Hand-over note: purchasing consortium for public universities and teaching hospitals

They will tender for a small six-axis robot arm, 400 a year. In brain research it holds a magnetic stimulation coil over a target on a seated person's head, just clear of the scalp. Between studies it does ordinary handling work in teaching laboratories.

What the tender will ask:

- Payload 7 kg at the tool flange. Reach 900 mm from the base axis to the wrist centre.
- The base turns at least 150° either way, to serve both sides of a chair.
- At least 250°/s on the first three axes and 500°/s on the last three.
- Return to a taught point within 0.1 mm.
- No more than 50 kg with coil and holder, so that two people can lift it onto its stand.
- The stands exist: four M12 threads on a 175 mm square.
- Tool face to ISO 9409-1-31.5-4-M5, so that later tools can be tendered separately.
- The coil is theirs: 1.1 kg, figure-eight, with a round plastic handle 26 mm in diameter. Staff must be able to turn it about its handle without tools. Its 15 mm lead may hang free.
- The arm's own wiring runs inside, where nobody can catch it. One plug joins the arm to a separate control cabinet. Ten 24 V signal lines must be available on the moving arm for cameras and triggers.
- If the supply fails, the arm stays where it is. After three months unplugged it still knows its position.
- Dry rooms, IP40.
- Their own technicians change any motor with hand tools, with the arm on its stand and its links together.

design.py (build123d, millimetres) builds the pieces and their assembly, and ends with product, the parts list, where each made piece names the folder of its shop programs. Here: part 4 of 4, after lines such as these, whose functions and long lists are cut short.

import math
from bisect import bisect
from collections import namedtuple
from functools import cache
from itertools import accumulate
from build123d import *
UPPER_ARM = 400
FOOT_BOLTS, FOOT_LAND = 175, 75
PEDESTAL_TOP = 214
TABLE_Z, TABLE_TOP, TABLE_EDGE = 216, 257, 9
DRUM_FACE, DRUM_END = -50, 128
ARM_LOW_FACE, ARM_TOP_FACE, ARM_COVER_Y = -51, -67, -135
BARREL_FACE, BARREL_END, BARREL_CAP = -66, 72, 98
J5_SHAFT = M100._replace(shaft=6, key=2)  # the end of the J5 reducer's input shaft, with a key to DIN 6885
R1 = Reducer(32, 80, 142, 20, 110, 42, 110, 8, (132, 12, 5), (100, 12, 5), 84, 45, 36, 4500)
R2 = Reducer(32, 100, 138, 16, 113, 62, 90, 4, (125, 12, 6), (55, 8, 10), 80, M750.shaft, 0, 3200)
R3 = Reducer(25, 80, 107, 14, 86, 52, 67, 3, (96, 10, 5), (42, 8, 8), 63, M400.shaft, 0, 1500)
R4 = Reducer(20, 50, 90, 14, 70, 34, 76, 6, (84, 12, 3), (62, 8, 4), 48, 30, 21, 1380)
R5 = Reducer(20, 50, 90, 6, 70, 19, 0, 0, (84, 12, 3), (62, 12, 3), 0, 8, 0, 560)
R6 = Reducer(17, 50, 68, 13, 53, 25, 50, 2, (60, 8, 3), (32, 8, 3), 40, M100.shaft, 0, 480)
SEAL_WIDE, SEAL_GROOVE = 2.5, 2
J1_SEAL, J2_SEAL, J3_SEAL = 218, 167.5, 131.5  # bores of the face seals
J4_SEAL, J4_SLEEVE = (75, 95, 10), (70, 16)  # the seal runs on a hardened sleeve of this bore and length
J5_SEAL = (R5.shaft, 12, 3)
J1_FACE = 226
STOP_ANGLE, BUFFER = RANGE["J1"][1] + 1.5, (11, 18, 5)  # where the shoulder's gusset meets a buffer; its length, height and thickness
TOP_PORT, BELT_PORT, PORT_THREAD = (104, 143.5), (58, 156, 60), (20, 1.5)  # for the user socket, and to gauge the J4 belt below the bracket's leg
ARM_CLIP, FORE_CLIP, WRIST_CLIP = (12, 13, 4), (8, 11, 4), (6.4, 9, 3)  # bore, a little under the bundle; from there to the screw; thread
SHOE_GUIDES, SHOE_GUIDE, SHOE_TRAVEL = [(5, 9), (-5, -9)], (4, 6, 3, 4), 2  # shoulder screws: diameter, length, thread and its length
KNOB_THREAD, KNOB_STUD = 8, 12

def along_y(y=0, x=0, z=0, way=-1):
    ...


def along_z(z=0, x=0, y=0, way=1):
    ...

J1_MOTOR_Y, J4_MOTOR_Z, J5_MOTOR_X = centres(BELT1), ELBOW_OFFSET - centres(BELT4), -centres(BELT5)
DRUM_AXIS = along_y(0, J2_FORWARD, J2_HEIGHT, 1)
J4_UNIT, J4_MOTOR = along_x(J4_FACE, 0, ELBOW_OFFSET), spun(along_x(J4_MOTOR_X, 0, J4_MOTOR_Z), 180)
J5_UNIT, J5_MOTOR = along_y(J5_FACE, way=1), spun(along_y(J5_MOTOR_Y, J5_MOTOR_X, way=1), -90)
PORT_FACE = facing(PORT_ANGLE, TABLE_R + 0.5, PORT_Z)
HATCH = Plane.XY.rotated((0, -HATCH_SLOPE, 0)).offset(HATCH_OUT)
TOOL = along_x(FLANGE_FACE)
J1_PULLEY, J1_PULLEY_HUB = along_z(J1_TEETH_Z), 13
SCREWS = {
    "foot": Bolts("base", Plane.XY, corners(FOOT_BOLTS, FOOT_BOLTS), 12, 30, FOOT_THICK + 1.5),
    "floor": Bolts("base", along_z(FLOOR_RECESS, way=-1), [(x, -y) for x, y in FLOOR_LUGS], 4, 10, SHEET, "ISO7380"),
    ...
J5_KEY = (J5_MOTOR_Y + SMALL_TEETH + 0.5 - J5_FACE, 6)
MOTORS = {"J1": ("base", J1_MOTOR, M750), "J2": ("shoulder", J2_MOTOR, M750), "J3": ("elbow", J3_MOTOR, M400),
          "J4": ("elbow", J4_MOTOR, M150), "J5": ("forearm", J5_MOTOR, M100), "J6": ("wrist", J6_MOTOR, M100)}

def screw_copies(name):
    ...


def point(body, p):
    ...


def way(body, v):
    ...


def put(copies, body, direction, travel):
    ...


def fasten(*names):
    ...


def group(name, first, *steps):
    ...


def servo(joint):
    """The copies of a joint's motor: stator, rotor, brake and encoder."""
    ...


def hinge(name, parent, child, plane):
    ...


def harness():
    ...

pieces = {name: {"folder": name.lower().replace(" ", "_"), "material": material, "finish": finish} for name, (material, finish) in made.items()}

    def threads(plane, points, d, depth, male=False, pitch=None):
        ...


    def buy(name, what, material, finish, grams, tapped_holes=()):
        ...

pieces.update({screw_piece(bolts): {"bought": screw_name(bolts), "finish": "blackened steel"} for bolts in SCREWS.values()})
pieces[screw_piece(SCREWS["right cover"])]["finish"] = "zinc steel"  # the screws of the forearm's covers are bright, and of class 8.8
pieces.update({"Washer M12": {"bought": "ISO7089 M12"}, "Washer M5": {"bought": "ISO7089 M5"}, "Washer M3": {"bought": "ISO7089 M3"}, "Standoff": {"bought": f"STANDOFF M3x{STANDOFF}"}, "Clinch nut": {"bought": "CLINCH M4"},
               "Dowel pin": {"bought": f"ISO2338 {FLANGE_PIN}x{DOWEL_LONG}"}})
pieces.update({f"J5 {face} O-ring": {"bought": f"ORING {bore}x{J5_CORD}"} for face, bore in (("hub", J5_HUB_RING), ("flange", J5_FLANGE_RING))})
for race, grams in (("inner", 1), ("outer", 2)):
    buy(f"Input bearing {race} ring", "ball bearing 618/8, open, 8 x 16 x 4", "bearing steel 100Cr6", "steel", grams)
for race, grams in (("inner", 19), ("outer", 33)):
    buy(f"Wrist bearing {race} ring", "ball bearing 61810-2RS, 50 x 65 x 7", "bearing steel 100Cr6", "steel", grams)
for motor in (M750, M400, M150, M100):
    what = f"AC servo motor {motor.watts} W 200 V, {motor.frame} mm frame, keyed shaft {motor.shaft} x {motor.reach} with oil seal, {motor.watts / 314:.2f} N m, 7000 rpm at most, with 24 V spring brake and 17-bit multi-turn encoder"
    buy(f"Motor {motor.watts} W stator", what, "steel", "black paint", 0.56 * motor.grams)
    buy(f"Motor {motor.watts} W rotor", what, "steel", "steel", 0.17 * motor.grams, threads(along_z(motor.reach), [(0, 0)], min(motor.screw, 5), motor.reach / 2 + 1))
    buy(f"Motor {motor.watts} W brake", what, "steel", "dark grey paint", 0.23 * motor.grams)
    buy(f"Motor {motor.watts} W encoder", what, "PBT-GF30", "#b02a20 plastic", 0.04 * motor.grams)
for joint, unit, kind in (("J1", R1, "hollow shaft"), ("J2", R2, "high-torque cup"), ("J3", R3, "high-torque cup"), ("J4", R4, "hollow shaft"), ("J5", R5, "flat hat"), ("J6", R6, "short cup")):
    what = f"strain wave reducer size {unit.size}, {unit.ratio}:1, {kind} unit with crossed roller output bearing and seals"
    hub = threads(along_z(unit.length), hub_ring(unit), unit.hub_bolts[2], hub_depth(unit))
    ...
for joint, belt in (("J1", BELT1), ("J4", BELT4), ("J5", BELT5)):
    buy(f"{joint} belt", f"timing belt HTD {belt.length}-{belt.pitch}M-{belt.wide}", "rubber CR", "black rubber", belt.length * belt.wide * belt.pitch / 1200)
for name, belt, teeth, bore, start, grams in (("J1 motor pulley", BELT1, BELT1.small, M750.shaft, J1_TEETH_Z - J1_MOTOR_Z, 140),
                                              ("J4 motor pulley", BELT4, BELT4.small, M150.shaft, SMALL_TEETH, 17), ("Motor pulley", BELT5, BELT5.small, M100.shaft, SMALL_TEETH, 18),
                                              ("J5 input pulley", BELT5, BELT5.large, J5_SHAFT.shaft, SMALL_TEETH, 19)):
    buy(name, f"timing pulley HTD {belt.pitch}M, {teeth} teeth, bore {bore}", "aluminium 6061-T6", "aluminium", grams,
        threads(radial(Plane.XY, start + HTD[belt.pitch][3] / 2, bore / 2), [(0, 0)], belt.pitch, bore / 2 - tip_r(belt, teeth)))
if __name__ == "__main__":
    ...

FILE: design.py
    # The face seals are drawn as fitted, stretched by 3 % and squeezed by 20 %
    for joint, bore, gap in (("J1", J1_SEAL, TABLE_Z - PEDESTAL_TOP), ("J2", J2_SEAL, DRUM_FACE - ARM_LOW_FACE), ("J3", J3_SEAL, BARREL_FACE - ARM_TOP_FACE)):
        buy(f"{joint} seal", f"axial lip seal {0.97 * bore:.0f} x {SEAL_WIDE} x {(SEAL_GROOVE + gap) / 0.8:.1f}, NBR, endless to size", "rubber NBR", "black rubber", bore / 30)
    buy("J4 seal", "radial shaft seal DIN 3760 A {} x {} x {}, NBR".format(*J4_SEAL), "rubber NBR", "black rubber", 35)
    buy("J5 seal", "radial shaft seal, type G, {} x {} x {}, NBR on a steel ring".format(*J5_SEAL), "rubber NBR", "black rubber", 0.4)
    buy("J4 seal sleeve", f"seal running sleeve {J4_SLEEVE[0]} x {J4_SEAL[0]} x {J4_SLEEVE[1]}, 58 HRC, plunge ground to Ra 0.4; greased at fitting", "bearing steel 100Cr6", "steel", 70)
    buy("Parallel key", f"parallel key DIN 6885 B {J5_SHAFT.key} x {J5_SHAFT.key} x {J5_KEY[1]}", "steel C45", "steel", 0.2)
    buy("Shoulder screw", "socket shoulder screw {} x {}, M{} x {}".format(*SHOE_GUIDE), "stainless steel 303", "stainless steel", 2, threads(Plane.XY, [(0, 0)], *SHOE_GUIDE[2:], True))
    buy("Robot connector", "heavy-duty connector Han 10 B, bulkhead housing with keyed and earthed Han-Modular frame: EEE module, 20 pins, 500 V 16 A, and signal module, 36 pins of 4 A",
        "aluminium A380", "grey paint", 220)
    buy("User socket", "flush M12 socket, 12 pins, 30 V 1.5 A, keyed, in an M20 x 1.5 body with screw cap", "PA6", "#dfe5e3 plastic", 14, threads(Plane.XY, [(0, 0)], PORT_THREAD[0], 7, True, PORT_THREAD[1]))
    buy("Backup cell", "lithium cell ER14250, 3.6 V 1.2 Ah, primary, with lead and plug", "steel", "#1d6fb8 plastic", 10)
    buy("Cell pad", "self-adhesive foam pad 12 x 25 x 1.5, drawn squeezed", "foam", "black rubber", 1)
    buy("Stop buffer", "self-adhesive polyurethane buffer pad {} x {} x {}, 95 Shore A".format(*BUFFER), "TPU", "black rubber", 1)
    for name, (bore, _, screw) in (("Cable clip", ARM_CLIP), ("Forearm cable clip", FORE_CLIP), ("Small cable clip", WRIST_CLIP)):
        buy(name, f"rubber-lined P-clip {bore} mm for M{screw}", "steel DC01", "zinc steel", 0.3 * bore)
    buy("Cable tie", "cable tie 4.8 x 160, trimmed", "PA6", "black plastic", 1)
    buy("Small cable tie", "cable tie 2.5 x 100, trimmed", "PA6", "black plastic", 1)
    buy("Earth lug", "ring terminal DIN 46234 for M4 and one or two earth wires, on a bared spot", "copper", "zinc steel", 1)
    buy("Blanking plug", "blanking plug M20 x 1.5", "PA6", "#dfe5e3 plastic", 5, threads(Plane.XY, [(0, 0)], PORT_THREAD[0], 7, True, PORT_THREAD[1]))
    buy("Wing screw", f"fluted wing knob with steel stud M{KNOB_THREAD} x {KNOB_STUD}, with locking patch", "PA6-GF30", "#141c30 plastic", 55, threads(Plane.XY, [(0, 0)], KNOB_THREAD, KNOB_STUD, True))
    buy("Coil", "figure-eight magnetic stimulation coil, 2 x 80 mm, with handle and lead", "ABS", "#cfccc2 plastic", 1100)
    buy("Coil boot", pieces["Coil"]["bought"], "PVC", "#141f6e plastic", 40)

    members = {
        "base": "Pedestal-1",
        "shoulder": "Shoulder-1, Shoulder cap-1, Port cover-1, J1 flexspline-1, J1 cable tube-1, J2 adapter-1, J2 motor plate-1, J2 loop guide-1, Cable tie-2, J2 O-ring-1, J2 circular spline-1",
        "upper arm": "Upper arm-1, Lower arm cover-1, Upper arm cover-1, J2 seal-1, J2 flexspline-1, J3 flexspline-1, J2 loop liner-1, J3 loop liner-1, Cable clip-1, Cable clip-2, Earth lug-2",
        "elbow": "Elbow housing-1, Elbow cap-1, Elbow hatch-1, Blanking plug-1, User socket-1, J3 adapter-1, J3 motor plate-1, J3 loop guide-1, Cable tie-3, J3 seal-1, J3 O-ring-1, "
                 "J3 circular spline-1, J4 flexspline-1, J4 belt-1, J4 motor bracket-1, Washer M3-1, Washer M3-2, Washer M3-3, Washer M3-4, J4 seal-1",
        "forearm": "Forearm-1, Forearm cover-1, Forearm cover-2, Throat plate-1, Small cable clip-1, J4 circular spline-1, J4 cable tube-1, J5 motor plate-1, J5 belt-1, J5 bearing plate-1, "
                   "Washer M3-5, Washer M3-6, Washer M3-7, Washer M3-8, "
                   "Input bearing outer ring-1, Trunnion-1, Wrist bearing inner ring-1, J5 circular spline-1, J4 seal sleeve-1, Earth lug-3, Forearm cable clip-1, J5 seal-1, J5 hub O-ring-1",
        "wrist": "Wrist housing-1, Wrist bearing outer ring-1, J5 flexspline-1, J6 adapter-1, J6 O-ring-1, J6 circular spline-1, "
                 "J5 inner plate-1, J5 flange O-ring-1, Input bearing outer ring-2, Cable drum-1, Small cable tie-1, Earth lug-4",
        "flange": "Tool flange-1, J6 flexspline-1, Dowel pin-1, Dowel pin-2, Clamp saddle-1, Clamp cap-1, Clamp shoe-1, Shoulder screw-1, Shoulder screw-2, Wing screw-1, Coil-1, Coil boot-1",
        "J1 rotor": "J1 motor pulley-1", "J1 input": "J1 wave generator-1, J1 input pulley-1", "J2 rotor": "J2 wave generator-1", "J3 rotor": "J3 wave generator-1",
        "J4 rotor": "J4 motor pulley-1", "J4 input": "J4 wave generator-1, J4 input pulley-1",
        "J5 rotor": "Motor pulley-1", "J5 input": "J5 wave generator-1, J5 input pulley-1, Parallel key-1, Input bearing inner ring-1, Input bearing inner ring-2", "J6 rotor": "J6 wave generator-1"}
    bodies = {body: names.split(", ") for body, names in members.items()}
    for name, bolts in SCREWS.items():
        bodies[bolts.body] += screw_copies(name)
    for joint, (body, _, _) in MOTORS.items():
        stator, rotor, brake, encoder = servo(joint)
        bodies[body] += [stator, brake, encoder]
        bodies[f"{joint} rotor"].append(rotor)

    UP, DOWN, LEFT, RIGHT, AHEAD, BACK = (0, 0, 1), (0, 0, -1), (0, 1, 0), (0, -1, 0), (1, 0, 0), (-1, 0, 0)

    def reducer(joint):
        return f"{joint} circular spline-1, {joint} flexspline-1, {joint} wave generator-1"

    def direct_drive(joint, plate, body, out, *more):
        """Motor, plate and wave generator are joined on the bench; the plate's faces take flange sealant."""
        return group(f"{joint} drive", ", ".join(servo(joint)), put(plate, body, out, 50), *fasten(f"{joint} motor"),
                     put(f"{joint} wave generator-1", body, out, 40), *fasten(f"{joint} cam"), *more)

    def cup_unit(joint, body, out):
        return put(f"{joint} O-ring-1", body, out, 90), put(f"{joint} circular spline-1, {joint} flexspline-1", body, out, 90)

    def cross_reducer(joint, body):
        """The reducer and the guide of its loop go in from the upper arm's side."""
        return put(f"{joint} adapter-1", body, RIGHT, 90), *cup_unit(joint, body, RIGHT), *fasten(f"{joint} flange"), put(f"{joint} loop guide-1", body, RIGHT, 90), *fasten(f"{joint} guide")

    def cross_motor(joint, body, tie):
        """The harness is tied through the empty mouth under the cap, and the motor follows."""
        return {"put": [tie], "in_place": "tied"}, direct_drive(joint, f"{joint} motor plate-1", body, RIGHT), put(f"@{joint} drive", body, LEFT, 220), *fasten(f"{joint} plate")

    def belt_drive(joint, plate, pulley, body, out, *more):
        return group(f"{joint} motor", ", ".join(servo(joint)), put(plate, body, out, 50), *fasten(f"{joint} motor"), put(pulley, body, out, 40), *fasten(f"{joint} motor pulley"), *more)

    # Screws in metal get thread locker, and those of the ABS covers a nylon patch. The belts are endless: each slides on slack, before the harness passes through it.
    order = [
        {"put": ["Pedestal-1"]}, put("J1 seal-1", "base", UP, 20),
        group("shoulder", "Shoulder-1",
              group("J1 reducer", reducer("J1"), put("J1 input pulley-1", "base", DOWN, 40), *fasten("J1 pulley"), put("J1 cable tube-1", "base", UP, 100), *fasten("J1 tube")),
              put("@J1 reducer", "base", DOWN, 40), *fasten("J1 flange")),
        put("@shoulder", "base", UP, 90), *fasten("J1 hub"),
        group("stop", "Stop block-1", put("Stop buffer-1", "base", AHEAD, 20), put("Stop buffer-2", "base", BACK, 20)), put("@stop", "base", LEFT, 50), *fasten("stop"),
        put("Earth lug-1", "base", DOWN, 190), *fasten("base earth"),
        # The J1 belt lies on the flange of the motor's pulley, rises with it over the open end of the input pulley, and is drawn taut.
        belt_drive("J1", "J1 motor plate-1", "J1 motor pulley-1", "base", UP, put("J1 belt-1", "base", UP, 30)),
        {"put": ["@J1 motor"], "path": [[0, -4, 0], [0, 0, -190]]}, put("Washer M5-1, Washer M5-2, Washer M5-3, Washer M5-4", "base", DOWN, 30), *fasten("J1 tension", "J1 plate"),
        # The harness goes in link by link, plugs first: from below through the J1 tube, and out through the shoulder's slot.
        # It is wrapped in rubber tape under each tie and where it passes a cast slot.
        {"put": ["Cable tie-1"], "in_place": "tied"},
        *cross_reducer("J2", "shoulder"),
        group("upper arm", "Upper arm-1", put("J2 loop liner-1", "upper arm", LEFT, 90), put("J3 loop liner-1", "upper arm", LEFT, 70), *fasten("J2 liner", "J3 liner"), put("J2 seal-1", "upper arm", LEFT, 20)),
        # The J2 loop is laid on the bare guide, and its tail is passed out through the web's window as the upper arm comes on.
        put("@upper arm", "shoulder", RIGHT, 90), *fasten("J2 hub"), *cross_motor("J2", "shoulder", "Cable tie-2"),
        # The tail goes up the beam into the open head. Both clips are closed round it at its marks, from the covers' side.
        put("Cable clip-1", "upper arm", RIGHT, 30), put("Earth lug-2", "upper arm", RIGHT, 30), put("Cable clip-2", "upper arm", RIGHT, 50), *fasten("low clip", "arm earth", "top clip"),
        group("elbow", "Elbow housing-1",
              group("J4 reducer", reducer("J4"), put("J4 input pulley-1", "elbow", BACK, 30), *fasten("J4 pulley"), put("J4 cable tube-1", "elbow", AHEAD, 70), *fasten("J4 tube")),
              put("@J4 reducer", "elbow", AHEAD, 90), *fasten("J4 flange"), put("J4 seal-1", "elbow", AHEAD, 20),
              # Through the hatch the J4 belt is hung on the input pulley, and the motor's pulley enters it 3 mm high.
              {"put": ["J4 belt-1"], "path": [way("elbow", (-153, 0, 0)), way("elbow", HATCH.z_dir * 100)]},
              belt_drive("J4", "J4 motor bracket-1", "J4 motor pulley-1", "elbow", AHEAD),
              {"put": ["@J4 motor"], "path": [way("elbow", move) for move in ((0, 0, 3), (-30, 0, 0), (0, 0, 26), (-220, 0, 0))]},
              # A force gauge presses the motor down through the top port with 57 N, and the belt is seen and plucked through the side port: 615 Hz.
              put("Washer M3-1, Washer M3-2, Washer M3-3, Washer M3-4", "elbow", BACK, 40), *fasten("J4 bracket"),
              *cross_reducer("J3", "elbow"), put("J3 seal-1", "elbow", RIGHT, 60),
              put("Blanking plug-1", "elbow", LEFT, 20), put("User socket-1", "elbow", UP, 30)),
        # The J3 loop is laid in the open liner, and its tail is passed through the elbow's slot as that comes on.
        put("@elbow", "elbow", LEFT, 60), *fasten("J3 hub"), *cross_motor("J3", "elbow", "Cable tie-3"),
        group("forearm", "Forearm-1", put("J4 seal sleeve-1", "forearm", BACK, 30)),
        # The cable tube's two screws are finger tight until the forearm's bore has centred its flange, and are then tightened through the throat.
        put("@forearm", "elbow", AHEAD, 40), *fasten("J4 hub"), put("Forearm cable clip-1", "forearm", RIGHT, 60), *fasten("forearm clip"),
        put("Throat plate-1", "forearm", AHEAD, 140), *fasten("throat"),
        group("wrist", "Wrist housing-1", direct_drive("J6", "J6 adapter-1", "wrist", AHEAD, *cup_unit("J6", "wrist", AHEAD)),
              put("@J6 drive", "wrist", AHEAD, 100), *fasten("J6 flange"), put("Earth lug-4", "wrist", RIGHT, 20), *fasten("wrist earth"),
              group("tool flange", "Tool flange-1", put("Dowel pin-1", "wrist", BACK, 20)), put("@tool flange", "wrist", AHEAD, 20), *fasten("J6 hub")),
        # J6 is plugged in the wide recess, its leads threaded through trunnion, bearing and drum. An arbor through the left cheek backs the wrist while the bearing is pressed.
        put("@wrist", "forearm", AHEAD, 120), put("Cable drum-1", "forearm", RIGHT, 40), *fasten("cable drum"), {"put": ["Small cable tie-1"], "in_place": "tied"},
        put("Wrist bearing outer ring-1, Wrist bearing inner ring-1", "forearm", RIGHT, 40), put("Trunnion-1", "forearm", RIGHT, 40), *fasten("right cheek"),
        put("Small cable clip-1", "forearm", RIGHT, 20), put("Earth lug-3", "forearm", RIGHT, 20), *fasten("wrist clip", "forearm earth"),
        group("J5 reducer", reducer("J5"), put("Input bearing outer ring-1, Input bearing inner ring-1", "forearm", LEFT, 20), put("Input bearing outer ring-2, Input bearing inner ring-2", "forearm", RIGHT, 20),
              put("J5 flange O-ring-1", "forearm", RIGHT, 20), put("J5 inner plate-1", "forearm", RIGHT, 20), *fasten("J5 inner plate")),
        put("@J5 reducer", "forearm", LEFT, 30), *fasten("J5 flange"),
        group("J5 bearing plate", "J5 bearing plate-1", put("J5 seal-1", "forearm", LEFT, 10), put("J5 hub O-ring-1", "forearm", RIGHT, 15)),
        put("@J5 bearing plate", "forearm", LEFT, 30), *fasten("J5 hub", "left cheek"),
        put("Parallel key-1", "forearm", DOWN, 60), put("J5 input pulley-1", "forearm", LEFT, 20), *fasten("J5 pulley"),
        # The J5 belt's wide end is dropped over the motor's pulley on the bench, and slides onto the input pulley as the motor goes in.
        belt_drive("J5", "J5 motor plate-1", "Motor pulley-1", "forearm", LEFT, {"put": ["J5 belt-1"], "path": [way("forearm", (J5_MOTOR_X, 0, 0)), way("forearm", (0, 20, 0))]}),
        put("@J5 motor", "forearm", LEFT, 100), put("Washer M3-5, Washer M3-6, Washer M3-7, Washer M3-8", "forearm", LEFT, 20), *fasten("J5 plate"),
        group("connector plate", "Connector plate-1", put(", ".join(f"Clinch nut-{k}" for k in range(1, 5)), "base", RIGHT, 15), put("Robot connector-1", "base", LEFT, 20), *fasten("socket")),
        group("battery lid", "Battery lid-1", put(", ".join(f"Standoff-{k}" for k in range(1, 7)), "base", LEFT, 15), put("Battery board-1", "base", RIGHT, 20), *fasten("board"),
              put("Cell pad-1, Cell pad-2", "base", RIGHT, 20), put("Backup cell-1, Backup cell-2", "base", RIGHT, 20), put("Cell cradle-1", "base", RIGHT, 30), *fasten("cradle")),
        put("@connector plate", "base", LEFT, 40), *fasten("box"), put("@battery lid", "base", LEFT, 40), *fasten("lid"), put("Floor plate-1", "base", DOWN, 20), *fasten("floor"),
        put("Port cover-1", "shoulder", PORT_FACE.z_dir, 10), *fasten("port"), put("Shoulder cap-1", "shoulder", LEFT, 20), *fasten("drum cap"),
        put("Lower arm cover-1", "upper arm", RIGHT, 30), *fasten("low cover", "low cover end"), put("Upper arm cover-1", "upper arm", RIGHT, 30), *fasten("top cover"),
        put("Elbow cap-1", "elbow", LEFT, 30), *fasten("barrel cap"), put("Elbow hatch-1", "elbow", HATCH.z_dir, 20), *fasten("hatch"),
        put("Forearm cover-1", "forearm", LEFT, 30), *fasten("left cover", "left cover tip"), put("Forearm cover-2", "forearm", RIGHT, 30), *fasten("right cover"),
        *({"put": [copy], "path": [[0, 0, 45], [2 * x, 0, 0]]} for k, (x, _) in enumerate(SCREWS["foot"].points) for copy in (f"Washer M12-{k + 1}", screw_copies("foot")[k])),
        group("clamp saddle", "Clamp saddle-1", put("Dowel pin-2", "flange", BACK, 20)),
        put("@clamp saddle", "flange", AHEAD, 30), *fasten("saddle"), put("Coil-1, Coil boot-1", "flange", AHEAD, 40),
        group("clamp cap", "Clamp cap-1", put("Clamp shoe-1", "flange", BACK, 30), put("Shoulder screw-1, Shoulder screw-2", "flange", AHEAD, 20)),
        put("@clamp cap", "flange", AHEAD, 30), *fasten("clamp"), put("Wing screw-1", "flange", AHEAD, 30)]

    product = {
        "name": "Six-axis robot arm, 7 kg, 900 mm, with stimulation coil",
        "yearly": 400,
        "pieces": pieces,
        "bodies": bodies,
        "joins": [*([f"Standoff-{k}", "Battery lid-1", "press"] for k in range(1, 7)), *([f"Clinch nut-{k}", "Connector plate-1", "press"] for k in range(1, 5)),
                  ["Cable tie-1", "Pedestal-1", "tie"], ["Cable tie-2", "Shoulder-1", "tie"], ["Cable tie-3", "Elbow housing-1", "tie"], ["Dowel pin-1", "Tool flange-1", "press"], ["Dowel pin-2", "Clamp saddle-1", "press"],
                  *([f"Cell pad-{k}", "Battery lid-1", "glue"] for k in (1, 2)), ["J4 seal-1", "Elbow housing-1", "press"], ["J5 seal-1", "J5 bearing plate-1", "press"],
                  *([f"Stop buffer-{k}", "Stop block-1", "glue"] for k in (1, 2)), ["J4 seal sleeve-1", "Forearm-1", "press"],
                  ["Wrist bearing outer ring-1", "Wrist housing-1", "press"], ["Small cable tie-1", "Cable drum-1", "tie"],
                  *([f"Input bearing inner ring-{k}", "J5 wave generator-1", "press"] for k in (1, 2))],  # its k5 shaft is drawn at 8
        "joints": [hinge("J1", "base", "shoulder", along_z(J1_FACE)), hinge("J2", "shoulder", "upper arm", DRUM_AXIS),
                   hinge("J3", "upper arm", "elbow", along_y(0, 0, UPPER_ARM, 1)), hinge("J4", "elbow", "forearm", J4_UNIT),
                   hinge("J5", "forearm", "wrist", along_y(way=1)), hinge("J6", "wrist", "flange", TOOL),
                   hinge("J1 input", "base", "J1 input", J1_PULLEY), hinge("J4 input", "elbow", "J4 input", J4_UNIT), hinge("J5 input", "forearm", "J5 input", J5_UNIT),
                   *(hinge(f"{joint} rotor", body, f"{joint} rotor", plane) for joint, (body, plane, _) in MOTORS.items())],
        # With the flexspline as output a wave generator turns -ratio times; with the circular spline as output, ratio + 1 times.
        # The rotors of J2 and J3 point against their joints' axes, and that of J3 rides on the link that it moves.
        "couples": [*({"follows": follows, "drive": joint, "ratio": ratio, "between": [f"{joint} wave generator-1", f"{joint} {output}-1"], "unit": True}
                      for joint, follows, ratio, output in (("J1", "J1 input", -R1.ratio, "flexspline"), ("J2", "J2 rotor", R2.ratio, "flexspline"),
                                                            ("J3", "J3 rotor", -R3.ratio, "circular spline"), ("J4", "J4 input", R4.ratio + 1, "circular spline"),
                                                            ("J5", "J5 input", -R5.ratio, "flexspline"), ("J6", "J6 rotor", -R6.ratio, "flexspline"))),
                    *({"follows": f"{joint} rotor", "drive": f"{joint} input", "between": [pulley, f"{joint} input pulley-1"], "belt": f"{joint} belt-1"}
                      for joint, pulley in (("J1", "J1 motor pulley-1"), ("J4", "J4 motor pulley-1"), ("J5", "Motor pulley-1")))],
        # Each torque is the lesser of the reducer's rating and what the motor gives through its gearing at 75 % efficiency;
        # the drives limit their current to it. The wrist is rated for load moments of 16.6 N m at J4 and J5, and 9.4 N m at J6.
        "drives": [{"joint": joint, "by": servo(joint)[:2], "rated": rated, "peak": peak, "speed": speed, "brake": True}
                   for joint, rated, peak, speed in (("J1", 118, 304, 370), ("J2", 178, 433, 280), ("J3", 76, 178, 410), ("J4", 25, 56, 550), ("J5", 17, 39, 550), ("J6", 11, 23, 820))],
        "tools": [{"on": "Tool flange-1", "at": point("flange", TOOL.origin), "payload_kg": 7}],
        # Supply rails, all from the separate cabinet through the robot connector:
        #   Motors: six servo drives on a 325 V DC link. Rated and peak current: J1 and J2 4.4 and 13 A (0.75 mm2), J3 2.6 and 8 A (0.5 mm2),
        #     J4 1.4 and 4.2 A, J5 and J6 1 and 3 A (0.25 mm2). Each motor has an orange lead with U, V, W and earth.
        #   Brakes: 24 V DC, 2.2 A in all, one output of each drive, by a pair in the motor's orange lead.
        #   Encoders: 5 V DC, 0.6 A in all, and a screened serial pair to each drive, by the green leads.
        #   Backup: 3.6 V, 0.3 mA, from two cells through the battery board's diodes to its 12-pin socket, and from there by a pair in each green lead.
        #   User lines: ten cores of 1 A at 24 V, from the cabinet's inputs and outputs by the grey lead to the socket on the elbow.
        #   Earth: from the connector's frame by yellow-green wires of 1.5 mm2 to the pedestal, and from lug to lug to upper arm, forearm and wrist
        #     (0.04 ohm to the wrist). Shoulder and elbow take it from their motors' flanges, through bare faces.
        #   Pins: 18 of 16 A for the phases; in the signal module 7 for the brakes, 14 for the encoders, 1 for their screens and 10 for the user lines.
        #   Fuses and the mains switch are in the cabinet.
        #   The cabinet's two-channel stop circuit cuts the drives and the 24 V, so that all brakes close.
        # Each lead is a sleeve of fine cores, 1.5 thick at most
        "cables": harness(),
        "order": order,
        "show": [{"move": {"J1": -55, "J2": 35, "J3": -40, "J5": 5}, "seconds": 1.2},
                 {"move": {"J1": -90, "J2": 55, "J3": -48, "J4": 0, "J5": -7, "J6": 40}, "seconds": 1},
                 {"move": {"J1": -104, "J2": 62, "J3": -50, "J4": 40, "J5": -20, "J6": 70}, "seconds": 1},
                 {"move": {"J1": -76, "J2": 62, "J3": -50, "J4": -40, "J5": -20, "J6": -30}, "seconds": 1.2},
                 {"move": {"J1": -175, "J2": 25, "J3": -45, "J4": 0, "J5": -45, "J6": 0}, "seconds": 1.2},
                 {"move": {"J1": 0, "J2": 0, "J3": 0, "J4": 0, "J5": 0, "J6": 0}, "seconds": 1.6}],
        "stands": False,
        "mounted": ["Pedestal-1", *screw_copies("foot")],
        "spec": {"ip": 40, "grams": 40500,  # 39 kg for the arm, and an estimate of 1.5 kg for clamp and coil
                 "mates": [["Tool flange-1", "PCD 31.5"], ["Pedestal-1", f"holes {FOOT_BOLTS}"]]},
    }
